We want a window cleaning robot for people with large panes, balcony glazing and upstairs windows that they can't reach safely. You set it on the glass with one hand and it clings there, wets the glass by itself and wipes it. Plan for 50,000 a year. It should be no more than 280 mm square and 120 mm high, handle included, and weigh no more than 1.7 kg dry, because people hold it out of a window. It has to carry 100 ml of water and wet the glass ahead of it on both the outward and the return run of a lane. I'd like at least 4 m a minute. Along a frame, corners included, it should leave no more than 5 mm unwiped. Some panes have no frame, so it has to notice an open edge before it drives off.

It runs from our 24 V, 3 A mains adapter (72 W), which has a 5.5 x 2.1 mm barrel plug with an M8 x 0.75 locking ring. If the mains fails, it must stay on upright, wet glass for 20 minutes so that somebody can fetch it.

People will pull it off the glass before the suction has gone, so the handle has to take 150 N. There is also a safety rope, which ends in a standard 5 x 50 mm snap hook (DIN 5299 C). Where it clips on, the robot must survive a 600 N jerk from a fall.

# The design

**What has to hold on to the glass**

At 1.52 kg plus 100 ml of water, the robot weighs 1.62 × 9.81 = 15.9 N. On upright glass, friction alone carries that. The wiping pad adds drag on every move. There are four load cases: climbing, turning on the spot, hanging on the battery, and being pulled off or falling into the rope.

Two spinning round pads that both wipe and drive would be the simplest layout. But wet microfibre may grip with a coefficient of only 0.2. With the 62 N of suction available on the battery, that is 12 N, and the robot slides. So I separate the jobs: rubber tracks grip, a square pad wipes and a central fan provides the suction.

**A fan that two supplies can feed**

The fan sits between the tracks, which are 194 mm apart. Its 78 mm impeller turns at 19,500 rpm, a tip speed of 80 m/s. Density times tip speed squared is 1.2 × 80² = 7.7 kPa. I count on about 45% of that, 3.4 kPa. A 60 mm impeller would need 25,000 rpm for the same tip speed.

Measured to the middle of its width, the foam seal encloses about 0.031 m², so the suction is 3,400 × 0.031 = 105 N. How the pressure falls off under the pad is uncertain, so this figure needs a test.

At full power the fan takes 45 W, and 20 minutes of that would need 15 Wh. On the battery only the fan runs, at 14,900 rpm. Power falls with the cube of speed, to 20 W, and suction with the square, to about 62 N. The controller adds 1.7 W. A 14.8 V, 0.7 Ah pack holds 10.4 Wh, which is 29 minutes when new and 23 minutes when aged to 80% of its capacity. An aged 0.5 Ah pack would last only 16 minutes. By estimate the pack measures 60 × 28 × 31 mm and weighs 84 g.

Impeller, shroud, housing and carrier are glass-filled nylon, for stiffness. The impeller is moulded round a brass bush that takes the press fit of the motor shaft.

**A pad that doesn't steal the tracks' grip**

If the pad were fixed to the chassis, its thickness would decide how much suction reached the tracks. Instead, the pad plate floats on four posts, 2 mm down and 1 mm up. Four springs give 3.3 N and the seal about 13.5 N, so the pad presses with 17 N, as long as the air pressures above and below the plate balance. The edge plungers take 3.5 N. That leaves the tracks about 85 N on the adapter and 42 N on the battery.

Climbing takes 15.9 N plus up to 0.5 × 17 N of pad drag, 24 N in all, so the belts need a friction coefficient of 0.29. Hanging on the battery needs 15.9 / 42 = 0.38 if the pad doesn't help.

**Tracks that stay put without power**

Each track has a 22-tooth wheel with 5 mm pitch, which moves 110 mm per turn. A spur gearbox could roll back when the power fails, so it would need a brake. A single-start worm on a 45-tooth wheel, followed by a 4:1 planetary stage, gives 180:1. At 7,200 rpm the wheel turns at 40 rpm, which is 4.4 m/min. The worm's lead angle is 4.8°, so it holds while the friction in the mesh stays above about 0.08.

Climbing needs 12 N a track, or 0.21 N m at the 17.5 mm pitch radius. Turning is harder, because the belts scrub sideways under wheels 40 mm ahead of and behind the centre. With rubber at 0.6, that is 0.6 × 85 × 0.04 = 2.0 N m, or 10.5 N a track. With pad drag and weight it comes to about 23 N and 0.40 N m. At 30% efficiency the motor must give 0.40 / (180 × 0.3) = 7.4 mN m. A 6 W motor at 7,200 rpm gives 8.0 mN m, only 8% more, on estimated friction and efficiency. So turning isn't shown yet: the torque at the current limit has to be measured, and if it falls short, the fan must slow down for turns. The drive is rated at 0.3 N m continuously, which covers climbing but not long turns, and at a 0.72 N m peak with the motor limited to 0.45 A. At 30% efficiency that peak would take 13 mN m, so it is unproven too.

The wheels run on 3 mm steel shafts in greased acetal. A drive wheel carries about 21 N of suction on a bore 11.6 mm long, or 0.6 MPa on average. The belt's tension adds to that, but the bore slides at only 6 mm/s, so ball bearings aren't needed. Both track modules are identical, one turned half round, so a single set of moulds serves both.

**Wetting the glass out and back**

The robot reverses along level lanes instead of turning round, so it needs a spray at each end. One tank with a pump would need hoses past the fan. Two tanks, each with a 1.5 W ultrasonic mesh disc at its outlet, need neither pump nor hose. The outlets lie toward one end of the tanks, and that end must point down while spraying. The robot therefore doesn't spray while it climbs, and some water below the outlet stays behind.

Tanks and lids are dark grey ABS. A smoked clear grade, to show the level, isn't in the model yet. They are welded ultrasonically on a small moulded ridge.

**Frames and open edges**

Corner rollers stand 1.5 mm proud of the body and meet a frame first. Inside each is a sprung plunger that drops 1.5 mm at an open edge and clears a light barrier. The plungers are 114 mm ahead of the centre and the pad's window ends at 96 mm. That leaves at most 18 mm, or 0.25 s, to stop before the suction breaks. The plunger's cone is 2.8 mm high, so it can climb back onto the glass even with the floor sagging by an estimated 1 mm.

**Being pulled and being dropped**

The handle overhangs from one post, with 23 mm of finger room. A second post under its free end would land outside the 73 mm radius disc, on the sloping roof. With 150 N acting 40 mm from the robot's centre, the worst of the eight disc screws carries 150/8 + 6,000/(4 × 64.5) = 42 N. The handle pries on the rear edge of the post, which puts about 130 N on each of the two forward post screws. A pull at the middle of the free length, 57 mm out, raises these loads to 52 and 161 N.

The rope hooks round a 5 mm stainless pin. With supports centred 16 mm apart and the round hook bearing at one point, bending is 300 × 8 = 2,400 N mm, or 196 MPa. That is only 5% below the 205 MPa yield of 304, so the new bracket should support the pin closer to the hook. Two ABS ties, each about 2.2 × 8 mm, carry 300 N apiece: 17 MPa in plain tension, and more with bending.

**Making 50,000 a year**

At this volume the plastic pieces are injection moulded. Chassis and cover are ABS. The loaded disc and handle are PC-ABS, which is tougher. Most walls are 2 to 2.2 mm, and the chassis floor, which bears the suction, is 3 mm. Most ribs are kept to about 60% of the wall they stand on, to limit sink marks. Draft is mostly 1°, or 0.6° on ribs. The worm and the impeller bush are turned brass. Foam and pad are die-cut. Motors, battery, mesh discs, sensors, connectors, shafts and screws are bought.

**Wiring, assembly and service**

Thirteen leads with keyed plugs run from one main board. Forks on the fan carrier and clips under the deck keep them clear. The cover's leads have slack, so it lifts far enough to unplug them.

The chassis takes the corner units first, then fan, track modules, board and battery. The finished cover goes on with twelve screws from below. Seal, springs, pad plate and pad come last. To service it, the user peels off the pad, and a driver reaches the cover screws through holes in the plate.

**Check against the brief**

Two changes named below aren't yet in the model that follows: the corner units and the rope's bracket. Both hold up its release.

- Size: met, 248 × 248 mm over the rollers (limit 280) and 104 mm high (limit 120).
- Mass: met by estimate, 1.52 kg dry of 1.7 kg, to be confirmed by weighing.
- Setting it on with one hand: to be tried out.
- Speed: met, 4.4 m/min at rated motor speed, against 4.
- Water: about 51 ml a tank by estimate, to be tested by filling.
- Wetting out and back: there is a spray at each end, for level lanes only. How much of the lane's width a single mist jet wets is to be tested.
- Unwiped strip: met along three sides at 124 − 121 = 3 mm of 5. On the fourth, the rope's hook sticks out past the rollers and can hold the robot off a deep frame, so the new bracket must lead it out higher up. Missed in the corners, where the notches for the rollers leave a patch about 26 mm square. The corner units must move up into recesses in the chassis and get longer plungers, so that the pad runs under the rollers with only a hole for each plunger. The rollers may then miss low frames, which is to be tested.
- Open edges: to be tested.
- Adapter: not shown yet. The sum is 1.88 + 0.90 + 0.06 + 0.07 = 2.91 A of 3 A, with charging paused and the track motors limited to 0.45 A each. The fan's 45 W has to be measured, and its speed capped if it takes more. With both at 0.5 A it would be 3.01 A, which is over. The limit leaves little reserve and costs peak torque, 0.8 × 0.45 / 0.5 = 0.72 N m instead of 0.8, so it needs a test, turning included.
- Plug: the pin and thread sizes match, but the threaded nose is sunk in a bore about 10.6 mm wide. Whether the locking ring fits and can be turned there is to be tested.
- Snap hook: its 5 mm wire has about 6 mm behind the pin and 6 mm under it, above the pad plate. That fits, but hooking it on by hand is to be tested.
- 20 minutes on the battery: met by calculation for the running time, otherwise to be tested. At 80% of its capacity the 0.7 Ah pack still gives 14.8 × 0.7 × 0.8 / 21.7 = 0.38 h, or 23 minutes, with 24 × 0.07 = 1.7 W for the controller. Grip on wet glass and the worm's holding under fan vibration belong to the same test.
- 150 N on the handle: to be tested through the whole path down to the chassis.
- 600 N on the rope: missed. The ABS ties are the weak point. A steel bracket must take the pin's pull in their place and spread it into the chassis; its fixing has to be worked out, and the jerk then has to be tested.

design.py (build123d, millimetres) builds the pieces and their assembly, and ends with product, the parts list, where each made piece names the folder of its shop programs. Its other words: bodies: what moves as one, the first standing still; joins: how the copies of a body hold; joints: a tree, each at 0 in the pose drawn; flexible: thin and springy; stops: copies that meet at the end of a range; couples: gears, screws, belts and cables; followers: pushed along until they touch; rolls: how it runs on the floor; springs: their two ends; cables: drawn only; order: each copy with the way it comes from, and how far; show: about six seconds of the product at work; along: threaded on before the wire is fixed; yearly: how many are made in a year; spec: the ratings, loads, sizes and flows of such a product; drives: what moves each axis; tools: tool points with their payload. Part 1 of 3:

FILE: design.py
"""Square window cleaning robot with a suction fan, two tracks and two ultrasonic sprays. It lies on the glass, z = 0."""
from functools import cache
from math import acos, asin, cos, degrees, hypot, pi, radians, sin, sqrt, tan

from build123d import *


# Mouldings
WALL, THIN, RIB = 2.2, 2.0, 1.3
DRAFT, LOW_DRAFT = 1.0, 0.6
CUT = Mode.SUBTRACT
# Thread-forming screws ISO 7049 ST2.9 and ST2.2: pilot, clearance hole, boss, room for the head
PILOT, CLEAR, BOSS, HEAD_ROOM = 2.3, 3.3, 5.8, 6.4
SMALL_PILOT, SMALL_CLEAR, SMALL_BOSS = 1.75, 2.6, 4.4
DIRECTOR_W, DIRECTOR_H, LEAD_IN = 0.5, 0.35, 0.4  # the ridge that an ultrasonic weld melts, and the chamfer of a seat

# Body
SIDE, CORNER_R, HEIGHT = 245.0, 6.0, 104.0
HALF = SIDE / 2
SKIRT_Z, SEAM_Z, SEAM_GROOVE, EAVE_Z, EAVE_R = 11.0, 20.0, 0.6, 52.0, 2.0
FLOOR_Z, FLOOR_T, KEEL_H, FENCE_H, STOUT_RIB = 13.0, 3.0, 7.0, 5.0, 1.7  # the floor and its ribs bear the suction
KEEL_X, KEEL_YS, BEAM_X, BEAM_Y, BEAM_H, GUARD_Y, GUARD_Z = 21.0, (42.0, 78.0, 92.0), 57.0, 48.0, 7.0, (19.5, 34.0), 45.0
FLOOR_TOP = FLOOR_Z + FLOOR_T
RING_R, RING_W, RING_Z, HIP_ANGLE = 77.0, 4.0, 65.5, 10.0
ROOF_SLOPE = (RING_Z - EAVE_Z) / (HALF - RING_R)
DISC_R, DISC_Z = RING_R - RING_W, 67.0
LEDGE_Z, DECK_Z, DECK_R = 63.7, 58.0, 68.0  # under the disc
DECK_PORT_R, DECK_PORTS, DECK_SPOKE, DECK_SPOKE_ANGLE = (29.0, 42.0), 3, 120.0, 40.0  # the button's lead lies on that spoke
DISC_SCREW_R, DISC_RIBS, VENT_R, VENT_D, LEAD_VENT = 64.5, 16, 54.0, 12.0, 4  # a vent between each two ribs
OUTER_PILLARS, OUTER_PILLAR_Z, INNER_PILLAR, INNER_PILLAR_Z = ((104.0, 92.0), (67.0, 112.0)), 42.0, (68.0, 70.0), 50.0  # for the cover's screws
GRILLE, GRILLE_PITCH, GRILLE_SLOT = (-77.3, 92.8), 2.9, 1.2
GRILLE_SLOTS = ((2, 1.0, 5.4), (2, -5.4, -1.0), (1, 4.4, 7.6), (1, -4.8, 2.5), (1, -7.7, -6.3), (0, 1.0, 8.2))  # column, from, to; and the same half round
SPEAKER_D, SPEAKER_H, SPEAKER_Z = 20.0, 4.0, 53.0
SOCKET, SOCKET_D, SOCKET_TOP = (82.5, 100.7), 10.0, 56.5
SOCKET_Z, SOCKET_THREAD, SOCKET_EAR, SOCKET_FLANGE, SOCKET_BODY = 49.0, (8.0, 5.5), 9.5, 1.6, 8.0  # M8 x 0.75 for a 5.5 x 2.1 locking plug

# Handle
POST_X, POST_R, HANDLE_Z = -11.0, 21.0, 90.0
HANDLE_X0, HANDLE_X1, HANDLE_R, HANDLE_FLAT = -22.2, 79.2, 25.2, 17.5
RIM_Z, CAP_R, CAP_Z = 99.0, 21.4, 101.9
POST_SCREWS = ((-14.0, 14.3), (-14.0, -14.3), (-1.0, 11.3), (-1.0, -11.3))
HANDLE_SCREWS, HANDLE_SEAT_Z = ((45.0, 0.0), (85.0, 0.0)), 92.6
BUTTON_X, BUTTON_D = -21.2, 19.3
BUTTON_FLANGE_Z, BUTTON_PLAY, SWITCH_H, SWITCH_TRAVEL = 101.3, 0.3, 1.5, 0.25
BUTTON_FOAM, BUTTON_FOAMS = (10.0, 9.0), ((-22.0, 12.2), (-22.0, -12.2))
BUTTON_TRAVEL = BUTTON_PLAY + SWITCH_TRAVEL
KEY_BOARD, KEY_BOARD_X, KEY_BOARD_Z = (45.0, 14.0), -18.0, 96.3
KEY_SCREWS, LEAD_HOLE, POST_SPRUE = ((-36.0, 0.0), (-7.0, 0.0)), (0.5, 0.0), (-16.0, 0.0)
LEAD_SLOT = (6.5, 11.5)  # passes a JST PH plug of four poles

# Tanks
LID_W, LID_Y, LID_R, LID_SKIRT_Z, LID_GAP, LID_LINE = 95.6, 83.3, 6.0, 42.0, 0.2, (1.0, 0.4)
LINE_W, LINE_D, LINE_R, TANK_Y = 89.0, 32.5, 3.5, 102.75  # the line round the lid; the filler lies on its middle
TANK_W, TANK_D, TANK_R, TANK_END = 93.0, 34.5, 4.5, TANK_Y + LINE_D / 2  # it takes 50 ml below the filler's vent
TANK_Z, TANK_RIM_Z, LAP = 30.0, 50.0, 1.0
TANK_SCREWS, KERB_D, KERB_H = ((-36.0, 94.0), (8.0, 94.0)), 5.4, 1.0  # a kerb keeps spilt water out of each screw's hole
RECESS, RECESS_X, PLUG, PLUG_X, PLUG_T = (37.0, 18.0), -20.0, (28.5, 14.5), -17.5, 2.2
PLUG_Z, PLUG_TILT = 55.4, 16.0
FILL_D, FILL_H, PLUG_BEAD, BREATHER_D = 10.0, 4.5, 0.6, 0.8
FILL_VENT_W, FILL_VENT_Z = 2.0, 53.6  # a slot in the collar lets the air out as the tank fills
NOZZLE_X, SCOOP, SCOOP_Z = 30.5, (20.0, 16.0), 30.0
MIST_Y, MIST_Z, MIST_ANGLE = 109.4, 37.6, 120.0  # the atomizer's face and its angle to the tank floor
MIST_D, MIST_T, MIST_SEAL_D, MIST_SEAL_H, MIST_SQUEEZED = 16.0, 0.8, 18.0, 3.2, 2.7
OUTLET_D, MIST_RING_H, MIST_SCREW_U, NOZZLE_T, NOZZLE_END_Y = 7.0, 4.5, 11.3, 1.5, 119.6
MIST_BASE, SPIGOT_D, NOZZLE_D, NOZZLE_BORE, MIST_LEADS = 1.4, 9.0, 13.2, 10.4, (135.0, 45.0)
SUMP_X, SUMP_Y, SUMP_Z, WELL_END = (6.0, 43.0), (102.5, 106.5), 23.6, HALF - 2.1  # under each atomizer; it drains by the scoop
GROMMET, GROMMET_D, GROMMET_LIP, GROMMET_BORE = (13.0, 113.0), 8.0, 1.0, 2.0  # its hole passes a JST PH plug of two poles

# Corner units
CORNER, LOBE_D, ROLLER_D, ROLLER_Z = 114.0, 17.6, 20.0, (3.6, 10.7)  # the rollers stand proud of lobes, skirt and cover
FOOT_Z, SLEEVE_D, SLEEVE_Z, CORNER_ARM = (1.6, 3.4), 9.2, 21.0, 15.0
TIP_D, COLLAR_D, COLLAR_Z, STEM_D, FLAG_D, FLAG_Z = 5.4, 6.6, (12.0, 13.5), 3.6, 2.0, 33.0
TIP_ANGLE, NOSE_R = 80.0, 0.8  # the plunger's cone
TOWER_D, TOWER_Z, PLUNGER_DROP, PLUNGER_LIFT, COLLAR_FLAT = 11.8, 29.0, 1.5, 1.5, 2.8
SENSOR, SENSOR_SLOT, SENSOR_PINS = (5.5, 2.6, 4.8), (3.0, 3.4), (4.55, 2.0)  # Sharp GP1S094HCZ0F
SENSOR_BOARD, SENSOR_BOARD_X, SENSOR_Z, SENSOR_LEAD, SENSOR_PEG, SENSOR_PEG_D = (23.0, 8.0), -7.5, 36.3, -5.5, -9.3, 1.6  # x outward from the plunger
PLUNGER_SPRING = dict(wire=0.35, outer=5.0, active_coils=10, free_length=20.0, fitted_length=TOWER_Z - WALL - COLLAR_Z[1])

# Pad plate, pad and suction chamber
PLATE_SIDE, PLATE_EDGE, PLATE_NOTCH, PAD_T, PLATE_RIM_Z = 242.0, 201.0, 97.5, 4.0, 8.5
HOOK_T, HOOK_BACK = 2.0, 1.4  # hooks and loops as mated, and the plate behind them
PLATE_TOP = PAD_T + 2.4
WINDOW, WINDOW_R, TRACK_SLOT = (110.0, 192.0), 8.0, (23.0, 116.0)
FLOAT_POST, FLOAT_POST_D, FLOAT_DROP, FLOAT_LIFT = (92.0, 81.0), 6.0, 2.0, 1.0
FLOAT_POST_Z, CUP_Z, CUP_D, POCKET_Z, WASHER = 8.3, 12.0, 10.0, 20.0, (9.0, 3.2, 0.8)
CUP_FLOOR = FLOAT_POST_Z + FLOAT_DROP
PLATE_SPRING = dict(wire=0.5, outer=8.4, active_coils=4, free_length=11.0, fitted_length=POCKET_Z - CUP_Z)
SEAL, SEAL_R, SEAL_W, SEAL_T = (165.0, 216.0), 28.0, 6.0, 9.0
SEAL_BAY_X, SEAL_BAY_Y, SEAL_BAY_R = 62.0, (17.0, 57.0), 4.0  # it steps round each gearbox
HOOK_STRIP = (24.0, 8.0)
HOOK_PLACES = (*[(x, 114.3, 0) for x in (-84.5, -24.0, 24.0, 84.5)], (114.3, 80.0, 90), (114.3, -80.0, 90), (68.0, -17.0, 90))  # x, y, turn; and the same half round
DOME_R, DOME_Z, DOME_HOLE, DOME_RINGS = (25.0, 30.0), 5.0, 2.4, ((6.0, 8), (10.0, 14), (14.0, 20), (18.0, 26), (22.0, 32))
EXHAUST, EXHAUST_PITCH, EXHAUST_SLOT, EXHAUST_SLOTS = (87.0, 106.7), 5.5, (3.0, 17.0), 4
NIPPLE, NIPPLE_Z = (-46.0, 24.0), 23.0
ROPE_PIN, ROPE_PIN_D, ROPE_PIN_L, ROPE_GAP, ROPE_ROOM, ROPE_ARCH_Z = (113.0, -76.0, 17.5), 5.0, 20.0, 12.0, 9.0, 33.0  # for a snap hook DIN 5299 C, 5 x 50
ROPE_CHEEKS, ROPE_TIES = ([ROPE_PIN[1] + way * (span + WALL) / 2 for way in (1, -1)] for span in (ROPE_GAP, ROPE_PIN_L + 0.2))
ROPE_TIE_X, ROPE_TIE_Z = (98.0, OUTER_PILLARS[0][0]), 23.0  # where the ties end, beside a track's lug and in a pillar

# Track modules: x along the track, y up, z along the axles from the middle of the belt
TRACK_X, AXLE_Z, WHEELBASE = 97.0, 20.0, 80.0
AXLE_X = WHEELBASE / 2
BELT_W, BELT_PITCH, WHEEL_TEETH, WHEEL_R, BELT_TOOTH_H = 18.0, 5.0, 22, 17.1, 1.2  # T5 pitch
BELT_SPAN, CORD_D, CORD_W = WHEELBASE - 0.3, 0.8, 16.0  # the belt is made short, and the wheels stretch it; its cord lies on the pitch line
SHAFT_D, SHAFT_BORE, SHAFT_SEAT, MAIN_SHAFT, IDLER_SHAFT = 3.0, 3.2, 3.05, (-35.5, 50.0), (-14.0, 28.0)
HOOD_R, HOOD_BOTTOM, SHELL_IN, END_PLAY = 20.8, -12.5, 10.8, 0.2  # the hood is too close for the belt to jump a tooth
SHELL_OUT = SHELL_IN + THIN
SHELL_SCREWS, SHELL_SEAT = ((12.0, 4.0), (-12.0, 4.0)), 3.5
LUG, LUG_Y = (68.5, -6.5), (2.0, 4.5)
MODULE, BACKLASH, SUN_TEETH, PLANET_TEETH, PLANETS, WORM_WHEEL_TEETH = 0.5, 0.1, 15, 15, 3, 45
RING_TEETH = SUN_TEETH + 2 * PLANET_TEETH
PLANET_R, PLANETARY = MODULE * (SUN_TEETH + PLANET_TEETH) / 2, 1 + RING_TEETH / SUN_TEETH
GEARBOX_R, RING_END, CARRIER_T, STUB_AF, JOURNAL_D = 13.9, -20.6, 2.0, 6.4, 9.2
GEAR_END, STUB_END, HUB_D = -SHELL_OUT - CARRIER_T - 2 * END_PLAY, -1.2, 7.6
SPACER_T, WORM_Z, WORM_WHEEL_W, WORM_PITCH_D, WORM_L = 1.6, -27.0, 5.0, 6.0, 10.0
LEAD_ANGLE = degrees(asin(MODULE / WORM_PITCH_D))
WORM_LEAD = pi * MODULE / cos(radians(LEAD_ANGLE))
WORM_WHEEL_R = WORM_WHEEL_TEETH * WORM_LEAD / (2 * pi)
WORM_Y, WORM_D = WORM_WHEEL_R + WORM_PITCH_D / 2, WORM_PITCH_D + 2 * MODULE
WORM_ROOT_D, WORM_GAP = WORM_PITCH_D - 2.5 * MODULE, 0.34
CHANNEL, GEAR_WALL, EAR_T, EAR_SPIGOT = 3.8, 1.5, 3.0, 1.2
GEAR_SCREWS = ((AXLE_X + 15.5, 6.0), (AXLE_X - 15.5, -6.0))
MOTOR_X, MOTOR_D, MOTOR_L, MOTOR_SHAFT, MOTOR_PILOT, MOTOR_HOLES, FLANGE_T = AXLE_X - 17, 27.7, 38.0, 2.3, 10.0, 16.0, 3.0  # 385 can motor
MOTOR_SOCKET, MOTOR_KNURL, WORM_BORE = 10.0, 2.4, 2.36
SPACER_D = 2 * PLANET_R + 6
WORM_ROOM, TIP_BUSH_D, TIP_BUSH_L, TIP_PLAY = 6.2, 5.6, 4.0, 0.15  # past the worm, the motor's shaft runs in a bush of the gear cover

# Fan
FAN_R, FAN_Z, FAN_SPLIT_Z, FAN_TOP_Z, EYE_R, FAN_LUG_R, FAN_LUG_T, SPOKES = 46.0, 17.4, 34.0, 53.0, 15.5, 51.0, 2.5, 12
IMPELLER_R, BLADES, BLADE_T, SHROUD_Z, BLADE_Z, IMPELLER_T = 39.0, 9, 1.3, 21.0, 29.6, 1.6
FAN_SHAFT, FAN_BOARD_Z, FAN_SCREW_R, FAN_HUB_R, FAN_SOCKET_Y = 3.0, 39.0, 21.0, 30.0, 23.0
BUSH_D, BUSH_L, BUSH_TOP, BUSH_BORE, BUSH_SEAT, IMPELLER_HUB_D = 5.5, 8.0, 32.2, 3.0, 6.0, 11.0  # the knurled shaft is pressed to the end of the reamed seat
BUSH_DRILL, BUSH_DRILL_DEPTH, DRILL_POINT, FAN_KNURL = 2.8, 6.7, 140.0, 3.04
FORK, FORK_Z, FORK_SLOT, CLIP, CLIP_GAP = (50.0, 12.0), (39.5, 51.5), 3.6, (54.0, 22.0), 1.6  # they hold the leads beside the fan
GASKET_R, GASKET_T, RIM_RING_T = (31.0, 39.0), 2.0, 4.0

# Battery and main board
BATTERY, BATTERY_Y, BATTERY_Z, STRAP_X, BATTERY_PAD_T = (60.0, 28.0, 31.0), -64.0, FLOOR_TOP + 2, 37.0, 3.0
STRAP_Z = BATTERY_Z + BATTERY[2]
BOARD, BOARD_Y, BOARD_Z, BOARD_T, BOARD_HOLE = (120.0, 52.0), 76.0, 20.0, 1.6, (56.0, 22.0)
# Keyed JST headers on the main board: series, poles, place on the board, turn
HEADERS = {
    "supply": ("VH", 2, (53.5, -12.5), 90), "battery": ("XH", 3, (27.0, -21.0), 0), "fan": ("XH", 4, (41.0, -21.0), 0),
    "right drive": ("PH", 6, (1.0, -21.5), 0), "left drive": ("PH", 6, (-43.0, -21.5), 0), "button": ("PH", 4, (-14.0, -21.5), 0),
    "rear mist": ("PH", 2, (55.5, 14.5), 90), "front mist": ("PH", 2, (55.5, 6.5), 90), "speaker": ("PH", 2, (-56.0, 14.0), 90),
    "corner 1": ("PH", 3, (55.5, -2.5), 90), "corner 2": ("PH", 3, (-56.0, 4.0), 90), "corner 3": ("PH", 3, (-56.0, -8.0), 90),
    "corner 4": ("PH", 3, (15.0, -21.5), 0),
}
JST = {"PH": (2.0, 3.9, 4.5, 6.0, 8.0), "XH": (2.5, 4.9, 5.75, 7.0, 9.8), "VH": (3.96, 3.9, 8.5, 10.9, 16.5)}  # pitch, ends, depth, height, height with the plug
JST_OFFSET, JST_WALL, JST_FLOOR = -0.55, 0.6, 1.5
PRESSURE_PORT, PRESSURE_PORT_H, HOSE_D, HOSE_BORE, HOSE_GRIP, HOSE_Z, HOSE_BEND = (-27.5, -19.5), 9.0, 5.0, 3.0, 4.5, 45.0, 14.0


def four(x, y):
    return [(x, y), (-x, y), (-x, -y), (x, -y)]


def both(*points):
    """The points, and the same turned half round."""
    return [*points, *[(-x, -y) for x, y in points]]


def polar(r, angle):
    return r * cos(radians(angle)), r * sin(radians(angle))


def mirrored(*lines):
    """The lines in all four quadrants."""
    return [line for a, b in lines for line in zip(four(*a), four(*b))]


def lean(height, draft=DRAFT):
    return abs(height) * tan(radians(draft))


DIAGONALS, QUARTERS = (45, 135, 225, 315), (0, 90, 180, 270)
PILLARS = {OUTER_PILLAR_Z: [p for xy in OUTER_PILLARS for p in four(*xy)], INNER_PILLAR_Z: four(*INNER_PILLAR)}
COVER_POINTS = [p for points in PILLARS.values() for p in points]
RIB_ANGLES = [360 * k / DISC_RIBS for k in range(DISC_RIBS)]
VENTS = [a + 180 / DISC_RIBS for a in RIB_ANGLES]
DISC_POINTS = [polar(DISC_SCREW_R, a) for a in RIB_ANGLES[::2]]
FAN_POINTS = [polar(FAN_LUG_R, a) for a in DIAGONALS]
SOCKET_POINTS = [(SOCKET[0] + way * SOCKET_EAR, SOCKET[1]) for way in (1, -1)]
TANK_POINTS = [(x, side * y) for side in (1, -1) for x, y in TANK_SCREWS]
GROMMET_POINTS = [(GROMMET[0], side * GROMMET[1]) for side in (1, -1)]
FAN_MOTOR_POINTS = [polar(FAN_SCREW_R, a) for a in (30, 150, 270)]
SENSOR_AT = CORNER - CORNER_ARM / sqrt(2)
LUG_POINTS = four(TRACK_X + LUG[1], LUG[0])
STRAP_POINTS = [(STRAP_X, BATTERY_Y), (-STRAP_X, BATTERY_Y)]
BOARD_POINTS = [(x, BOARD_Y + y) for x, y in four(*BOARD_HOLE)]


# ---------------------------------------------------------------- features that many pieces share
def pegs(points, d, z0, z1, mode=Mode.ADD, draft=DRAFT):
    """Round bosses or cored holes, d across at z0 and narrowing toward z1."""
    radii = (d / 2, d / 2 - lean(z1 - z0, draft))[::1 if z1 > z0 else -1]
    with Locations(*[(x, y, (z0 + z1) / 2) for x, y in points]):
        if draft:
            Cone(*radii, abs(z1 - z0), mode=mode)
        else:
            Cylinder(d / 2, abs(z1 - z0), mode=mode)


def holes(points, d, z0, z1):
    pegs(points, d, z0, z1, CUT, 0)


def pilots(points, d, z0, z1):
    """Cored holes for thread-forming screws, d across at half their depth."""
    pegs(points, d + lean(z1 - z0, LOW_DRAFT), z0, z1, CUT, LOW_DRAFT)


def lead_ins(points, d, z, way):
    """Chamfers at the mouths of holes that run from z along way."""
    pegs(points, d + 2 * LEAD_IN, z, z + way * LEAD_IN, CUT, 45)


def bore(z0, z1):
    """A running bore for a shaft, cored from both ends."""
    for end in (z0, z1):
        pegs(AXIS, SHAFT_BORE + lean(z1 - z0, LOW_DRAFT), end, (z0 + z1) / 2, CUT, LOW_DRAFT)


def rise(sketch, z0, z1, mode=Mode.ADD, draft=DRAFT):
    """The sketch at z0, extruded to z1 and narrowing on the way."""
    faces = [f.moved(Location((0, 0, z0))) for f in sketch.faces()]
    extrude([f if f.normal_at().Z * (z1 - z0) > 0 else -f for f in faces], amount=abs(z1 - z0), taper=draft, mode=mode)


def oblong(w, h, r=0, points=((0, 0),)):
    with BuildSketch() as sketch:
        with Locations(*points):
            RectangleRounded(w, h, r) if r else Rectangle(w, h)
    return sketch.sketch


def ribs(lines, z0, z1, t=RIB, mode=Mode.ADD):
    """Straight ribs, t thick at their root z0."""
    ends = [(Vector(a), Vector(b)) for a, b in lines]
    faces = [Face.make_rect((b - a).length, t, Plane((a + b) / 2, x_dir=b - a, z_dir=(0, 0, 1))) for a, b in ends]
    rise(ShapeList(faces), z0, z1, mode, LOW_DRAFT)


def turned(*points, mode=Mode.ADD):
    """A half section of (r, z) points, revolved about z."""
    with BuildSketch(Plane.XZ) as section:
        Polygon(*points, align=None)
    revolve(section.sketch, Axis.Z, mode=mode)


AXIS = [(0, 0)]


# ---------------------------------------------------------------- cover
def bend(centre, r, start, angle):
    """The poles of a cubic that follows an arc."""
    handle = 4 / 3 * tan(radians(angle / 4)) * r
    a, b = (Vector(centre) + Vector(*polar(r, t)) for t in (start, start + angle))
    return [a, a + Vector(*polar(handle, start + 90)), b - Vector(*polar(handle, start + angle + 90)), b]


@cache
def roof(drop=0.0):
    """All that lies under the roof: four facets that run from the square eaves to the ring, with hips that fade on the way up."""
    over, under = 3.0, 1.0
    corner = bend((HALF + over - CORNER_R,) * 2, CORNER_R, 0, 90)
    hip, arc = bend((0, 0), RING_R - under, 45 - HIP_ANGLE / 2, HIP_ANGLE), bend((0, 0), RING_R - under, 45 + HIP_ANGLE / 2, 90 - HIP_ANGLE)
    handle = Vector((arc[1] - arc[0]).length * (corner[1] - corner[0]).length / (hip[1] - hip[0]).length, 0)
    far = corner[0].rotate(Axis.Z, 90)
    eave = [corner[3], corner[3] - handle, far + handle, far]

    def loop(curves, z):
        return Wire([Edge.make_bezier(*[p.rotate(Axis.Z, a) + Vector(0, 0, z - drop) for p in poles]) for a in QUARTERS for poles in curves])

    return Solid.make_loft([loop((corner, eave), SKIRT_Z), loop((corner, eave), EAVE_Z - over * ROOF_SLOPE),
                            loop((hip, arc), RING_Z + under * ROOF_SLOPE)], ruled=True)


@cache
def hull(inset=0.0):
    """The cover's outer form, or the room inside a wall of that thickness."""
    with BuildPart() as form:
        rise(oblong(SIDE - 2 * inset, SIDE - 2 * inset, CORNER_R - inset), SEAM_Z, DISC_Z + 5)
        add(roof(inset), mode=Mode.INTERSECT)
        if not inset:
            fillet([e for e in form.edges() if abs(e.bounding_box().min.Z - EAVE_Z) < 3], EAVE_R)
    return form.part


def well(side, grow=0.0, end=HALF + 10):
    """The plan of a tank's well at its top, out to y = end."""
    with BuildSketch() as plan:
        with Locations((0, side * (LID_Y - grow + end) / 2)):
            Rectangle(LID_W + 2 * grow, end - LID_Y + grow)
        fillet(plan.vertices().group_by(Axis.Y)[0 if side > 0 else -1], LID_R + grow)
    return plan.sketch


def grille():
    with BuildSketch() as slots:
        for way in (1, -1):
            for column, start, end in GRILLE_SLOTS:
                with Locations((GRILLE[0] + way * column * GRILLE_PITCH, GRILLE[1] + way * (start + end) / 2)):
                    SlotOverall(end - start, GRILLE_SLOT, rotation=90)
    return slots.sketch


def deck_ports():
    """Three arcs round the fan's motor"""
    with BuildSketch() as ports:
        Circle(DECK_PORT_R[1])
        Circle(DECK_PORT_R[0], mode=CUT)
        with PolarLocations(0, DECK_PORTS, DECK_SPOKE):
            Polygon((0, 0), polar(DECK_R, -DECK_SPOKE_ANGLE / 2), polar(DECK_R, DECK_SPOKE_ANGLE / 2), align=None, mode=CUT)
        fillet(ports.vertices(), 3)
    return ports.sketch


def scoop(side):
    """The flared oval that the mist leaves by."""
    with BuildPart() as oval:
        for y, shrink in ((HALF - 3, 3.0), (HALF + 1, -1.0)):
            with BuildSketch(Plane.XZ.offset(-side * y)):
                with Locations((NOZZLE_X, SCOOP_Z)):
                    Ellipse((SCOOP[0] - shrink) / 2, (SCOOP[1] - shrink / 2) / 2)
        loft(ruled=True)
    return oval.part


def sump(side, grow=0.0):
    """The trough under an atomizer, sunk in the floor of its well"""
    with BuildPart() as trough:
        for z, back in zip((TANK_Z, SUMP_Z - grow), SUMP_Y):
            front = WELL_END - lean(DISC_Z + 3 - z, LOW_DRAFT) + grow / 2
            with BuildSketch(Plane.XY.offset(z)):
                with Locations((sum(SUMP_X) / 2, side * (back - grow + front) / 2)):
                    Rectangle(SUMP_X[1] - SUMP_X[0] + 2 * (grow - lean(TANK_Z - z)), front - back + grow)
        loft(ruled=True)
    return trough.part


def rope_arch():
    """The opening in the cover's wall over the rope pin"""
    r, y = ROPE_GAP / 2 - lean(ROPE_ARCH_Z - SEAM_Z, 3), ROPE_PIN[1]
    with BuildPart() as arch:
        with BuildSketch(Plane.YZ.offset(HALF - 2 * WALL)) as outline:
            Polygon((y - ROPE_GAP / 2, SEAM_Z), (y + ROPE_GAP / 2, SEAM_Z), (y + r, ROPE_ARCH_Z), (y - r, ROPE_ARCH_Z), align=None)
            fillet(outline.vertices().group_by(Axis.Y)[-1], 4)
        extrude(amount=2 * WALL + 1)
    return arch.part


@cache
def cover_fittings():
    """What hangs under the roof: wells, deck, screw bosses, ribs and seats"""
    top, back = DISC_Z + 3, ROPE_PIN[0] - ROPE_ROOM - WALL / 2
    with BuildPart() as fittings:
        for side in (1, -1):
            rise(well(side, THIN + 0.7), top, TANK_Z - WALL, draft=LOW_DRAFT)
            add(sump(side, THIN))
        pegs(AXIS, 2 * (RING_R + WALL), top, LEDGE_Z - WALL)
        pegs(AXIS, 2 * (DECK_R + WALL), top, DECK_Z - WALL)
        for z, points in PILLARS.items():
            pegs(points, BOSS + 2 * lean(top - z) - 0.2, top, z)
        pegs([SOCKET], SOCKET_D + 5.4, top, SOCKET_Z)
        pegs(SOCKET_POINTS, SMALL_BOSS + 0.9, top, SOCKET_Z)
        pegs([GRILLE], SPEAKER_D + 4, top, SPEAKER_Z - 2)
        ribs([((side * (RING_R - 8), y), (side * HALF, y)) for side in (1, -1) for y in (-40, 0, 40)], top, EAVE_Z - 2, 1.6)
        ribs([((CLIP[0] + way * (CLIP_GAP + RIB) / 2, y - 2), (CLIP[0] + way * (CLIP_GAP + RIB) / 2, y + 2)) for way in (1, -1) for y in (CLIP[1], -CLIP[1])],
             DECK_Z - WALL, DECK_Z - WALL - 3.5)
        # the walls of the rope's niche, which also keep its pin down
        ribs([*[((back - WALL / 2, y), (HALF, y)) for y in ROPE_CHEEKS], [(back, y) for y in ROPE_CHEEKS]], top, SEAM_Z, WALL)
        add(hull(WALL / 2), mode=Mode.INTERSECT)
    return fittings.part


def make_top_cover():
    top = DISC_Z + 3
    with BuildPart() as cover:
        add(hull())
        add(hull(WALL), mode=CUT)
        add(cover_fittings())
        with BuildPart(mode=CUT):  # the groove along the seam
            rise(oblong(SIDE + 1, SIDE + 1), SEAM_Z, SEAM_Z + SEAM_GROOVE, draft=0)
            rise(oblong(SIDE - 2 * SEAM_GROOVE, SIDE - 2 * SEAM_GROOVE, CORNER_R - SEAM_GROOVE), SEAM_Z, SEAM_Z + SEAM_GROOVE, CUT, 0)
        # seats of the ring and the disc; the exhaust rises by the ports round the covered motor, and comes down by the vents
        holes(AXIS, 2 * RING_R + 0.6, top, LEDGE_Z)
        pegs(AXIS, 2 * DECK_R, top, DECK_Z, CUT)
        rise(deck_ports(), DECK_Z, DECK_Z - WALL, CUT, 0)
        holes([polar(VENT_R, a) for a in VENTS], VENT_D, top, DECK_Z - WALL)
        holes(DISC_POINTS, CLEAR, top, DECK_Z - WALL)
        # tank wells: open to the outside above the scoop, and closed toward the electrics
        for side in (1, -1):
            rise(well(side, LID_GAP + 0.3, WELL_END), top, TANK_Z, CUT, LOW_DRAFT)
            rise(well(side, LID_GAP + 0.3), top, LID_SKIRT_Z - LID_GAP, CUT, LOW_DRAFT)
            add(sump(side), mode=CUT)
            add(scoop(side), mode=CUT)
        pegs(TANK_POINTS, KERB_D, TANK_Z, TANK_Z + KERB_H)
        holes(TANK_POINTS, CLEAR, TANK_Z + KERB_H, TANK_Z - WALL)
        holes(GROMMET_POINTS, GROMMET_D, SUMP_Z, SUMP_Z - THIN)
        add(rope_arch(), mode=CUT)
        # socket and speaker
        pegs([SOCKET], SOCKET_D + 0.9, SOCKET_TOP + 4, SOCKET_Z, CUT)
        pilots(SOCKET_POINTS, SMALL_PILOT, SOCKET_Z, SOCKET_Z + 5.4)
        holes([GRILLE], SPEAKER_D + 0.2, SPEAKER_Z - 2, SPEAKER_Z)
        with BuildPart(mode=CUT):
            pegs([GRILLE], SPEAKER_D - 2, SPEAKER_Z, top)
            add(roof(WALL), mode=Mode.INTERSECT)
        rise(grille(), SPEAKER_Z, top, CUT, 0)
        for (x, y), z in [*[(point, OUTER_PILLAR_Z) for point in OUTER_PILLARS], (INNER_PILLAR, INNER_PILLAR_Z)]:
            r = hypot(x, y)
            downhill = (r - RING_R) / (r * HALF / max(x, y) - RING_R)
            pilots(four(x, y), PILOT, z, RING_Z - (RING_Z - EAVE_Z) * downhill - WALL)
    return cover.part


def make_disc_ring():
    with BuildPart() as ring:
        turned((DISC_R - 2.5, LEDGE_Z), (RING_R, LEDGE_Z), (RING_R, RING_Z + 0.2), (DISC_R, DISC_Z), (DISC_R, DISC_Z - WALL), (DISC_R - 2.5, DISC_Z - WALL))
    return ring.part


def make_disc():
    post, under, low = [(POST_X, 0)], DISC_Z - WALL, DECK_Z + 0.2
    on_post = lambda r, angle: Vector(POST_X, 0) + polar(r, angle)
    with BuildPart() as disc:
        pegs(AXIS, 2 * DISC_R - 0.5, under, DISC_Z, draft=0)
        pegs(post, 2 * POST_R, DISC_Z, HANDLE_Z - 1)
        fillet(disc.edges().filter_by_position(Axis.Z, DISC_Z, DISC_Z).sort_by(SortBy.LENGTH)[0], 1.5)
        pegs(post, 2 * POST_R - 4, HANDLE_Z - 1, HANDLE_Z, draft=0)  # spigot
        # collar, spokes and hoop carry the handle's pull to the screws, and the exhaust runs between the spokes
        pegs(AXIS, 2 * DISC_SCREW_R, under, under - 0.6)
        pegs(post, 2 * POST_R, under, low)
        ribs([(on_post(POST_R - 1, a), polar(DISC_SCREW_R, a)) for a in RIB_ANGLES], under, low, STOUT_RIB)
        turned(*[(DISC_SCREW_R + way * (STOUT_RIB / 2 - lean(under - z)), z) for way, z in ((-1, under), (1, under), (1, low), (-1, low))])
        pegs(post, 2 * (POST_R - WALL + lean(under - low)), low, HANDLE_Z - 2.4, CUT)
        ribs([(on_post(POST_R - 4, VENTS[LEAD_VENT]), on_post(POST_R + 1, VENTS[LEAD_VENT]))], low, under - 1, 3.6, CUT)  # way for the lead
        pegs(DISC_POINTS, BOSS, under, DECK_Z)
        pilots(DISC_POINTS, PILOT, DECK_Z, DISC_Z - 1.2)
        holes(POST_SCREWS, CLEAR, HANDLE_Z - 3, HANDLE_Z)
        rise(oblong(*LEAD_SLOT, 2, [LEAD_HOLE]), HANDLE_Z - 3, HANDLE_Z, CUT, 0)
    return disc.part


# ---------------------------------------------------------------- handle
def capsule(section, mode=Mode.ADD):
    """A half section in y and z, led round the handle's two straights and two round ends."""
    with BuildPart() as form:
        for x, turn in ((HANDLE_X0, 0), (HANDLE_X1, 180)):
            face = section.face().moved(Location((x, 0, 0), (0, 0, turn)))
            revolve(face, Axis((x, 0, 0), (0, 0, 1)), 180)
            extrude(face, amount=HANDLE_X1 - HANDLE_X0, dir=(-1 if turn else 1, 0, 0))
    add(form.part, mode=mode)


def boat(inset=0.0):
    with BuildSketch(Plane.YZ) as section:
        Polygon((0, HANDLE_Z + inset), (HANDLE_R - 0.3 - inset, HANDLE_Z + inset), (HANDLE_R - inset, RIM_Z), (0, RIM_Z), align=None)
        fillet(section.vertices().group_by(Axis.Y)[0].sort_by(Axis.X)[-1], HANDLE_R - HANDLE_FLAT - 0.2 - inset)
    return section.sketch


def make_handle_shell():
    post, floor = [(POST_X, 0)], HANDLE_Z + WALL
    with BuildPart() as shell:
        capsule(boat())
        pegs(post, 2 * POST_R - 0.6, floor, HANDLE_Z - 1)
        holes(post, 2 * POST_R - 3.8, HANDLE_Z - 1, HANDLE_Z)
        capsule(boat(WALL), CUT)
        # inside
        ribs([((9, y), (HANDLE_X1 + 12, y)) for y in (-9, 9)] + [((x, -9), (x, 9)) for x in (25, 65)], floor, RIM_Z - 1)
        ribs([((POST_X + 1, y), (HANDLE_SCREWS[1][0], y)) for y in (-16, 16)], floor, RIM_Z + 1.3)
        pegs(HANDLE_SCREWS, HEAD_ROOM + 3.4, floor, HANDLE_SEAT_Z + WALL)
        pegs(KEY_SCREWS, SMALL_BOSS + 0.2, floor, KEY_BOARD_Z)
        pilots(KEY_SCREWS, SMALL_PILOT, KEY_BOARD_Z, HANDLE_Z + 0.9)
        holes(HANDLE_SCREWS, HEAD_ROOM, HANDLE_Z, HANDLE_SEAT_Z)
        holes(POST_SCREWS + HANDLE_SCREWS, CLEAR, HANDLE_Z, RIM_Z)
        rise(oblong(*LEAD_SLOT, 2, [LEAD_HOLE]), HANDLE_Z, floor, CUT, 0)
        holes([POST_SPRUE], 6, HANDLE_Z, floor)  # room for the stub of the disc's sprue
    return shell.part


def make_handle_rim():
    with BuildPart() as rim:
        with BuildSketch(Plane.YZ, mode=Mode.PRIVATE) as section:
            Polygon((HANDLE_R, RIM_Z), (HANDLE_R, RIM_Z + 0.7), (CAP_R + 0.1, CAP_Z), (CAP_R + 0.1, CAP_Z - THIN), (CAP_R - 1.6, CAP_Z - THIN),
                    (CAP_R - 1.6, RIM_Z - 0.6), (HANDLE_R - WALL - 0.15, RIM_Z - 0.6), (HANDLE_R - WALL - 0.15, RIM_Z), align=None)
        capsule(section.sketch)
    return rim.part


def crown(drop=0.0, r=CAP_R):
    with BuildSketch(Plane.YZ) as section:
        with BuildLine():
            edge = HEIGHT - drop - (HEIGHT - CAP_Z) * (r / CAP_R) ** 2
            TangentArc((0, HEIGHT - drop), (r, edge), tangent=(1, 0))
            Polyline((r, edge), (r, CAP_Z - THIN), (0, CAP_Z - THIN), (0, HEIGHT - drop))
        make_face()
    return section.sketch


def make_handle_cap():
    button, root = [(BUTTON_X, 0)], HEIGHT - 1.6
    with BuildPart() as cap:
        capsule(crown())
        capsule(crown(THIN, CAP_R - 1.8), CUT)
        pegs(POST_SCREWS, BOSS, root - 0.4, HANDLE_Z + WALL)
        pegs(HANDLE_SCREWS, BOSS, root, HANDLE_SEAT_Z + WALL)
        pegs(button, BUTTON_D + 3.7, root, BUTTON_FLANGE_Z, draft=0)
        holes(button, BUTTON_D + 0.4, BUTTON_FLANGE_Z, HEIGHT + 1)
        pilots(POST_SCREWS, PILOT, HANDLE_Z + WALL, root - 1.1)
        pilots(HANDLE_SCREWS, PILOT, HANDLE_SEAT_Z + WALL, root + 0.3)
    return cap.part


def make_power_button():
    r, low, pusher = BUTTON_D / 2, BUTTON_FLANGE_Z - 1, KEY_BOARD_Z + BOARD_T + SWITCH_H + BUTTON_PLAY
    with BuildPart() as button:
        with BuildSketch(Plane.XZ):
            with BuildLine():
                TangentArc((0, HEIGHT - 0.5), (r - 0.8, HEIGHT), tangent=(1, 0))
                Polyline((r - 0.8, HEIGHT), (r, HEIGHT - 0.4), (r, BUTTON_FLANGE_Z), (r + 1.4, BUTTON_FLANGE_Z), (r + 1.4, low), (r - 1.4, low),
                         (r - 1.5, HEIGHT - THIN), (1.5, HEIGHT - THIN), (1.4, pusher), (0, pusher), (0, HEIGHT - 0.5))
            make_face()
        revolve(axis=Axis.Z)
    return button.part


def make_button_foam():
    """One stands on each side of the board, and holds the button up against the cap, clear of the switch"""
    with BuildPart() as foam:
        pegs(AXIS, BUTTON_FOAM[0], 0, BUTTON_FOAM[1], draft=0)
    return foam.part


# ---------------------------------------------------------------- tanks
MIST_PLANE = Plane((NOZZLE_X, MIST_Y, MIST_Z), x_dir=(1, 0, 0), z_dir=(0, sin(radians(MIST_ANGLE)), cos(radians(MIST_ANGLE))))
MIST_SCREWS = [(MIST_SCREW_U, 0), (-MIST_SCREW_U, 0)]


def tank_plan(inset=0.0):
    return oblong(TANK_W - 2 * inset, TANK_D - 2 * inset, TANK_R - inset, [(0, TANK_END - TANK_D / 2)])


def line_plan(inset):
    return oblong(LINE_W - 2 * inset, LINE_D - 2 * inset, LINE_R - inset, [(0, TANK_Y)])


def mist_notch(grow=0.0, reach=30.0):
    """The corner of the tank that is cut away for the atomizer; grow gives its far side, through a wall."""
    with BuildPart() as wedge:
        rise(oblong(80, 100, 0, [(40 - MIST_SCREW_U - 3 - grow - lean(reach + MIST_BASE + grow, 4), 0)]), reach, -MIST_BASE - grow, draft=4)
    with BuildPart() as notch:
        add(wedge.part.moved(MIST_PLANE.location))
        split(bisect_by=Plane.XY.offset(TANK_RIM_Z - LAP - THIN + grow), keep=Keep.BOTTOM)
    return notch.part


@cache
def make_rear_tank(drilled=True):
    boss_top = TANK_Z + 9.2
    with BuildPart() as tank:
        rise(tank_plan(), TANK_RIM_Z, TANK_Z, draft=LOW_DRAFT)
        add(mist_notch(), mode=CUT)
        with BuildPart(mode=CUT):
            rise(tank_plan(THIN), TANK_RIM_Z, TANK_Z + THIN, draft=LOW_DRAFT)
            add(mist_notch(THIN), mode=CUT)
        rise(tank_plan(THIN / 2), TANK_RIM_Z, TANK_RIM_Z - LAP, CUT, 0)
        pegs(TANK_SCREWS, BOSS + 0.6, TANK_Z + THIN, boss_top)
        holes(TANK_SCREWS, KERB_D + 0.3, TANK_Z, TANK_Z + KERB_H)
        pilots(TANK_SCREWS, PILOT, TANK_Z, boss_top - 1.3)
        if drilled:
            with Locations(MIST_PLANE.offset(-MIST_BASE)):
                Cylinder(SPIGOT_D / 2, 2 * THIN + 1, mode=CUT)
    return tank.part


def make_front_tank(drilled=True):
    with BuildPart() as tank:
        add(mirror(make_rear_tank(drilled), Plane.XZ, mode=Mode.PRIVATE))
    return tank.part


def make_atomizer_holder():
    """The ring that takes the atomizer, welded to the tank's slanted wall"""
    r, spigot, director, end = MIST_SEAL_D / 2 + 1.5, SPIGOT_D / 2 - 0.05, SPIGOT_D / 2 + 1.5, -MIST_BASE - THIN
    with BuildPart() as holder:
        turned((0, 0), (r, 0), (r - 1.3, -MIST_BASE), (spigot, -MIST_BASE), (spigot, end + 0.3), (spigot - 0.3, end), (0, end))
        pegs(AXIS, 2 * r, 0, MIST_RING_H)
        for z in (MIST_RING_H, -MIST_BASE):
            pegs(MIST_SCREWS, SMALL_BOSS, 0, z)
        pegs(AXIS, MIST_SEAL_D + 0.4, MIST_RING_H, 0, CUT)
        turned((director - DIRECTOR_W / 2, -MIST_BASE), (director + DIRECTOR_W / 2, -MIST_BASE), (director, -MIST_BASE - DIRECTOR_H))
        ribs([(polar(r - 4, a), polar(r + 1, a)) for a in MIST_LEADS], MIST_RING_H, 0.6, 2.4, CUT)  # ways for the lead, in the rear and the front tank
        holes(AXIS, OUTLET_D - 0.4, 0, end)
        pilots(MIST_SCREWS, SMALL_PILOT, MIST_RING_H, -MIST_BASE)
    return holder.part


def tilted_slab(size, r, centre, low, high, draft=0.0):
    """A rounded slab along the roof's slope, with upright sides; low and high are measured from the floor of the plug's recess."""
    x, y, z = centre
    with BuildPart() as slab:
        rise(oblong(*size, r, [(x, y)]), z + 8, z - 8, draft=draft)
        for height, keep in ((low, Keep.TOP), (high, Keep.BOTTOM)):
            split(bisect_by=Plane((x, y, z + height), z_dir=(0, sin(radians(PLUG_TILT)), cos(radians(PLUG_TILT)))), keep=keep)
    return slab.part


def tank_director():
    """The ridge under the lid's tongue"""
    with BuildPart() as ridge:
        with BuildSketch(Plane.YZ.offset(0)):
            with Locations((TANK_END - 0.75 * THIN, TANK_RIM_Z - LAP)):
                Polygon((-DIRECTOR_W / 2, 0), (0, -DIRECTOR_H), (DIRECTOR_W / 2, 0), align=None)
        sweep(path=tank_plan(0.75 * THIN).wire().moved(Location((0, 0, TANK_RIM_Z - LAP))))
    return ridge.part


@cache
def make_rear_tank_lid():
    recess, fill = (RECESS_X, TANK_Y, PLUG_Z), [(PLUG_X, TANK_Y)]
    with BuildPart() as lid:
        add(hull())
        add(hull(THIN), mode=CUT)
        rise(well(1), LID_SKIRT_Z, DISC_Z, Mode.INTERSECT, LOW_DRAFT)
        with BuildPart():
            # the wall that is welded to the tank, and the floor and collar under the plug
            rise(tank_plan(THIN - RIB - lean(DISC_Z - TANK_RIM_Z, LOW_DRAFT)), DISC_Z, TANK_RIM_Z, draft=LOW_DRAFT)  # thin, or the lid would sink over it
            rise(tank_plan(THIN / 2 + 0.05), TANK_RIM_Z, TANK_RIM_Z - LAP, draft=0)
            rise(tank_plan(THIN), TANK_RIM_Z - LAP, DISC_Z, CUT, LOW_DRAFT)
            add(tank_director())
            add(tilted_slab((RECESS[0] + 3.6, RECESS[1] + 3.6), 5, recess, -THIN, 4, DRAFT))
            pegs(fill, FILL_D + 3.4, PLUG_Z, PLUG_Z - FILL_H)
            add(roof(THIN / 2), mode=Mode.INTERSECT)
        add(tilted_slab((RECESS[0] + 0.2, RECESS[1] + 0.2), 3.5, recess, 0, 4.5, DRAFT), mode=CUT)
        with BuildPart(mode=CUT):  # the seam line
            rise(line_plan((THIN - LID_LINE[0]) / 2), TANK_RIM_Z, DISC_Z, draft=0)
            rise(line_plan((THIN + LID_LINE[0]) / 2), TANK_RIM_Z, DISC_Z, CUT, 0)
            add(roof(LID_LINE[1]), mode=CUT)
        for end in (PLUG_Z + 2, PLUG_Z - FILL_H):  # the filler is cored from both ends, to the top of its vent
            pegs(fill, FILL_D + 2 * lean(end - FILL_VENT_Z, LOW_DRAFT), end, FILL_VENT_Z, CUT, LOW_DRAFT)
        ribs([(fill[0], (PLUG_X, TANK_Y - FILL_D))], PLUG_Z - FILL_H, FILL_VENT_Z, FILL_VENT_W, CUT)
    return lid.part


def make_front_tank_lid():
    with BuildPart() as lid:
        add(mirror(make_rear_tank_lid(), Plane.XZ, mode=Mode.PRIVATE))
    return lid.part


def make_fill_plug():
    r, end = FILL_D / 2 + 0.2, -FILL_H - 2
    with BuildPart() as plug:
        turned((0, 3), (r, 3), (r, -FILL_H), (FILL_D / 2 + PLUG_BEAD, -FILL_H - 0.5), (r - 0.6, end), (0, end))  # stem with its bead
        split(bisect_by=Plane((0, 0, 1), z_dir=(0, sin(radians(PLUG_TILT)), cos(radians(PLUG_TILT)))), keep=Keep.BOTTOM)
        add(tilted_slab(PLUG, 2.5, (0, 0, 0), 0, PLUG_T))
        pegs(AXIS, FILL_D - 3.2, end, -1, CUT, 3)
        holes(AXIS, BREATHER_D, -1, PLUG_T + 1)  # lets air in as the water goes
    return plug.part

def make_atomizer_seal():
    r, low = MIST_SEAL_D / 2, (MIST_SQUEEZED - MIST_SEAL_H) / 2
    face, back = (MIST_SQUEEZED - MIST_T) / 2, (MIST_SQUEEZED + MIST_T) / 2
    with BuildPart() as seal:
        turned((r - 3, low), (r, low), (r, low + MIST_SEAL_H), (r - 3, low + MIST_SEAL_H), (r - 3, back), (MIST_D / 2, back), (MIST_D / 2, face), (r - 3, face))
        rise(oblong(2, 5, 0, [(0, r - 1.5)]), low + MIST_SEAL_H, back, CUT, 0)  # way for the lead, in the dry lip
    return seal.part


def make_nozzle():
    """Clamps the atomizer and leads its mist to the scoop; its bore ends above the scoop's sill."""
    plate, r, tube, mouth = MIST_RING_H + NOZZLE_T, MIST_SEAL_D / 2 - 0.1, NOZZLE_D / 2, NOZZLE_BORE / 2
    with BuildPart() as nozzle:
        rise(oblong(2 * MIST_SCREW_U + 5, 5.2, 2.5), MIST_RING_H, plate, draft=0)
        turned((0, MIST_SQUEEZED), (r, MIST_SQUEEZED), (r, plate), (tube, plate), (tube - 0.2, 19), (0, 19))
        turned((0, MIST_SQUEEZED), (OUTLET_D / 2, MIST_SQUEEZED), (OUTLET_D / 2, MIST_SQUEEZED + 0.9), (mouth - 0.8, plate - 0.5), (mouth, 19), (0, 19), mode=CUT)
        holes(MIST_SCREWS, SMALL_CLEAR - 0.2, MIST_RING_H, plate)
        split(bisect_by=Plane(MIST_PLANE.location.inverse() * Plane.XZ.offset(-NOZZLE_END_Y).location), keep=Keep.TOP)
    return nozzle.part


# ---------------------------------------------------------------- chassis
def seal_plan(inset=0.0):
    """The chamber's outline: as wide as the tracks leave room for, with a bay round each gearbox."""
    x, y, bay, (start, end) = SEAL[0] / 2 - inset, SEAL[1] / 2 - inset, SEAL_BAY_X - inset, (SEAL_BAY_Y[0] - inset, SEAL_BAY_Y[1] + inset)
    with BuildSketch() as plan:
        Polygon(*both((x, -y), (x, start), (bay, start), (bay, end), (x, end), (x, y)), align=None)
        for points, r in ((four(x, y), SEAL_R - inset), (both((x, start), (x, end)), SEAL_BAY_R + SEAL_W - inset), (both((bay, start), (bay, end)), SEAL_BAY_R + inset)):
            fillet([plan.vertices().sort_by_distance(point)[0] for point in points], r)
    return plan.sketch


def module_opening(side):
    """The hole in the floor for a track module: its belt housing, and its gearbox on the inner side."""
    with BuildSketch() as hole:
        with Locations((side * TRACK_X, 0)):
            Rectangle(2 * SHELL_OUT + 0.8, WHEELBASE + 2 * HOOD_R + 5)
        with Locations((side * (TRACK_X - 23), side * (AXLE_X - 3))):
            Rectangle(20, 36)
    return hole.sketch


def rope_notch():
    with BuildPart() as notch:
        rise(oblong(20, ROPE_GAP, 1.5, [(ROPE_PIN[0] - ROPE_ROOM + 10, ROPE_PIN[1])]), SEAM_Z, SKIRT_Z, draft=3)
    return notch.part


def make_chassis():
    corners, sensors, posts = four(CORNER, CORNER), four(SENSOR_AT, SENSOR_AT), four(*FLOAT_POST)
    inner, (pin_x, pin_y, pin_z), sensor_peg = HALF - WALL, ROPE_PIN, (CORNER + SENSOR_PEG / sqrt(2),) * 2
    fence = SEAL_W + 0.3
    with BuildPart() as chassis:
        rise(oblong(SIDE, SIDE, LOBE_D / 2), SEAM_Z, SKIRT_Z)
        rise(oblong(2 * inner, 2 * inner, LOBE_D / 2 - WALL), SEAM_Z, FLOOR_TOP, CUT)
        rise(oblong(2 * inner, 2 * inner, LOBE_D / 2 - WALL), SKIRT_Z, FLOOR_Z, CUT)
        along_skirt = [[Vector(inner - 2.3, y).rotate(Axis.Z, a) for y in (-100, 100)] for a in QUARTERS]
        ribs(along_skirt, FLOOR_Z, FLOOR_TOP - THIN, 4, CUT)  # thinner here, or the skirt would sink
        # the fence that keeps the seal from being drawn in, the keels that stiffen the chamber's roof, and the intake dome
        rise(seal_plan(fence), FLOOR_Z, FLOOR_Z - FENCE_H)
        rise(seal_plan(fence + STOUT_RIB - lean(FENCE_H)), FLOOR_Z - FENCE_H, FLOOR_Z, CUT)
        keels = mirrored(((KEEL_X, 14), (KEEL_X, HALF)), ((KEEL_X, KEEL_X), (WINDOW[0] / 2 - 2, KEEL_YS[1])))
        with BuildPart():
            ribs(keels + [((-HALF, s * y), (HALF, s * y)) for y in KEEL_YS for s in (1, -1)], FLOOR_Z, FLOOR_Z - KEEL_H, STOUT_RIB)
            with BuildPart(mode=Mode.INTERSECT):  # they are deeper where the pad plate has its window
                rise(seal_plan(fence + STOUT_RIB / 2), FLOOR_Z, FLOOR_Z - FENCE_H, draft=0)
                rise(oblong(WINDOW[0] - 2, WINDOW[1] - 2, WINDOW_R - 1), FLOOR_Z, FLOOR_Z - KEEL_H)
        turned((0, DOME_Z), (DOME_R[0], DOME_Z), (DOME_R[1], FLOOR_Z), (0, FLOOR_Z))
        turned((0, DOME_Z + THIN), (DOME_R[0] - 1.2, DOME_Z + THIN), (DOME_R[1] - 0.7, FLOOR_TOP), (0, FLOOR_TOP), mode=CUT)
        # beams to the tracks' lugs, guards between the leads and the encoders' magnets, the battery's pocket, and the tabs that locate the cover
        bx, by = BATTERY[0] / 2 + 1.2, BATTERY[1] / 2 + 1.2
        ribs([((x, -BEAM_Y), (x, BEAM_Y)) for x in (-BEAM_X, BEAM_X)], FLOOR_TOP, FLOOR_TOP + BEAM_H, STOUT_RIB)
        ribs(mirrored(((BEAM_X, BEAM_Y - 0.5), INNER_PILLAR), (INNER_PILLAR, LUG_POINTS[0])), FLOOR_TOP, BOARD_Z - 0.8, STOUT_RIB)
        ribs([[(s * BEAM_X, -s * y) for y in GUARD_Y] for s in (1, -1)], FLOOR_TOP, GUARD_Z, THIN)
        ribs([((-bx, BATTERY_Y + s * by), (bx, BATTERY_Y + s * by)) for s in (1, -1)] + [((s * bx, BATTERY_Y - by), (s * bx, BATTERY_Y + by)) for s in (1, -1)], FLOOR_TOP, FLOOR_TOP + 6, 1.5)
        tabs = [p for s in (1, -1) for t in (-50, 0, 50) for p in (((s * (inner - 5), t), (s * (inner - 0.25), t)), ((t, s * (inner - 5)), (t, s * (inner - 0.25))))]
        ribs(tabs, FLOOR_TOP, SEAM_Z + 3, 1.5)
        ribs([(a, [v * 1.01 if abs(v) > 100 else v for v in b]) for a, b in tabs], FLOOR_TOP, SEAM_Z, 1.5)
        # corner lobes with the plungers' towers
        pegs(corners, LOBE_D, SEAM_Z, SKIRT_Z)
        with BuildPart():
            pegs(corners, LOBE_D + 0.4, FLOOR_TOP, SEAM_Z)
            rise(oblong(SIDE - WALL, SIDE - WALL, (LOBE_D - WALL) / 2), FLOOR_TOP, SEAM_Z, Mode.INTERSECT, 0)
        pegs(corners, TOWER_D, SEAM_Z, TOWER_Z)
        pegs(corners, LOBE_D - 2 * WALL, SKIRT_Z, SEAM_Z - WALL, CUT)
        pegs(corners, SLEEVE_D + 0.05, SEAM_Z - WALL, TOWER_Z - WALL, CUT, LOW_DRAFT)
        # cheeks and back wall of the rope's niche; the pin bears on two seats, and the ties at its ends carry its pull past the slot
        back, front = pin_x - ROPE_ROOM - WALL / 2, pin_x + (ROPE_PIN_D + WALL) / 2
        cheeks = [((back - WALL / 2, y), (inner + 1, y)) for y in ROPE_CHEEKS]
        seats = [[(front, y) for y in ends] for ends in zip(ROPE_CHEEKS, ROPE_TIES)]
        tie_ends = list(zip(ROPE_TIE_X, ROPE_TIES))
        ties = [((x, y), (inner + 1, y)) for x, y in tie_ends] + [(Vector(tie_ends[0]) + (1, 0), LUG_POINTS[3])]
        ribs(cheeks, FLOOR_TOP - THIN, SKIRT_Z, WALL + 0.2)
        ribs([*cheeks, [(back, y) for y in ROPE_CHEEKS], *seats, *ties], FLOOR_TOP - 1, SEAM_Z, WALL + 0.2)
        ribs([((x, y), (inner - 0.5, y)) for x, y in tie_ends], FLOOR_TOP - 1, ROPE_TIE_Z, WALL + 0.2)
        rise(oblong(ROPE_PIN_D + 0.35, ROPE_PIN_L + 0.5, 0, [(pin_x, pin_y)]), ROPE_TIE_Z, pin_z - ROPE_PIN_D / 2, CUT)
        # bosses and pillars
        pegs(sensors, BOSS + 0.8, FLOOR_TOP, SENSOR_Z)
        ribs(mirrored((sensors[0], sensor_peg)), FLOOR_TOP, SENSOR_Z, THIN)
        pegs(four(*sensor_peg), 3.4, FLOOR_TOP, SENSOR_Z)
        pegs(four(*sensor_peg), SENSOR_PEG_D - 0.1, SENSOR_Z, SENSOR_Z + BOARD_T, draft=3)
        for z, points in PILLARS.items():
            pegs(points, HEAD_ROOM + 4.6, FLOOR_TOP, z)
            pegs(points, HEAD_ROOM + 1.2, FLOOR_Z, z - WALL, CUT)
            holes(points, CLEAR, z - WALL, z)
        pegs(LUG_POINTS, BOSS + 0.2, FLOOR_TOP, AXLE_Z + LUG_Y[0])
        pegs(FAN_POINTS, BOSS + 0.6, FLOOR_TOP, FAN_SPLIT_Z - FAN_LUG_T)
        pegs(STRAP_POINTS, BOSS + 1.1, FLOOR_TOP, STRAP_Z)
        pegs(BOARD_POINTS, SMALL_BOSS + 0.4, FLOOR_TOP, BOARD_Z)
        pegs([NIPPLE], 3.8, FLOOR_TOP, NIPPLE_Z, draft=2)
        pegs(FAN_POINTS, 3.4, FLOOR_Z, FAN_SPLIT_Z - FAN_LUG_T - 10.6, CUT)
        pegs(STRAP_POINTS, 3.6, FLOOR_Z, STRAP_Z - 10.2, CUT)
        # spring pockets with the posts that guide the pad plate
        pegs(posts, PLATE_SPRING["outer"] + 5, FLOOR_TOP, POCKET_Z + THIN)
        pegs(posts, PLATE_SPRING["outer"] + 1.2, FLOOR_Z, POCKET_Z, CUT)
        pegs(posts, FLOAT_POST_D, POCKET_Z, FLOAT_POST_Z, draft=LOW_DRAFT)
        # openings
        add(rope_notch(), mode=CUT)
        for side in (1, -1):
            rise(module_opening(side), FLOOR_Z, FLOOR_TOP, CUT, 0)
        slots = [p for k in range(EXHAUST_SLOTS) for p in four(EXHAUST[0] + (k - (EXHAUST_SLOTS - 1) / 2) * EXHAUST_PITCH, EXHAUST[1])]
        rise(oblong(*EXHAUST_SLOT, 1.2, slots), FLOOR_Z, FLOOR_TOP, CUT, 0)
        holes([polar(r, 360 * k / n) for r, n in DOME_RINGS for k in range(n)], DOME_HOLE, DOME_Z, DOME_Z + THIN)
        holes(corners, FLAG_D + 0.3, TOWER_Z - WALL, TOWER_Z)
        pegs([NIPPLE], 1.8, FLOOR_Z, NIPPLE_Z, CUT)
        for end in (FLOOR_Z, SENSOR_Z):
            pilots(sensors, PILOT, end, (FLOOR_Z + SENSOR_Z) / 2)
        pilots(LUG_POINTS, PILOT, AXLE_Z + LUG_Y[0], FLOOR_Z + 1.2)
        pilots(FAN_POINTS, PILOT, FAN_SPLIT_Z - FAN_LUG_T, FAN_SPLIT_Z - FAN_LUG_T - 9)
        pilots(STRAP_POINTS, PILOT, STRAP_Z, STRAP_Z - 8.6)
        pilots(BOARD_POINTS, SMALL_PILOT, BOARD_Z, FLOOR_Z + 1.3)
        pilots(posts, PILOT, FLOAT_POST_Z, POCKET_Z)
    return chassis.part


def make_battery_strap():
    with BuildPart() as strap:
        rise(oblong(2 * STRAP_X + 10, 14, 4), 0, 5)
        rise(oblong(2 * STRAP_X + 7, 11, 2.5), 5, THIN, CUT)
        holes([(STRAP_X, 0), (-STRAP_X, 0)], CLEAR, 0, THIN)
    return strap.part


def make_battery_pad():
    with BuildPart() as pad:
        rise(oblong(BATTERY[0] - 4, BATTERY[1] - 4, 2), 0, BATTERY_PAD_T, draft=0)
    return pad.part


# ---------------------------------------------------------------- pad plate and pad
def plate_plan(inset=0.0):
    half, edge, notch = PLATE_SIDE / 2 - inset, PLATE_EDGE / 2 - inset, PLATE_NOTCH - inset
    with BuildSketch() as plan:
        Polygon(*[Vector(p).rotate(Axis.Z, a) for a in QUARTERS for p in ((half, edge), (notch, notch), (edge, half))], align=None)
        fillet(plan.vertices(), 3)
    return plan.sketch


def track_slots(grow=0.0):
    return oblong(TRACK_SLOT[0] + 2 * grow, TRACK_SLOT[1] + 2 * grow, 3, both((TRACK_X, 0)))


def hook_places():
    return [Location((s * x, s * y), turn) for x, y, turn in HOOK_PLACES for s in (1, -1)]
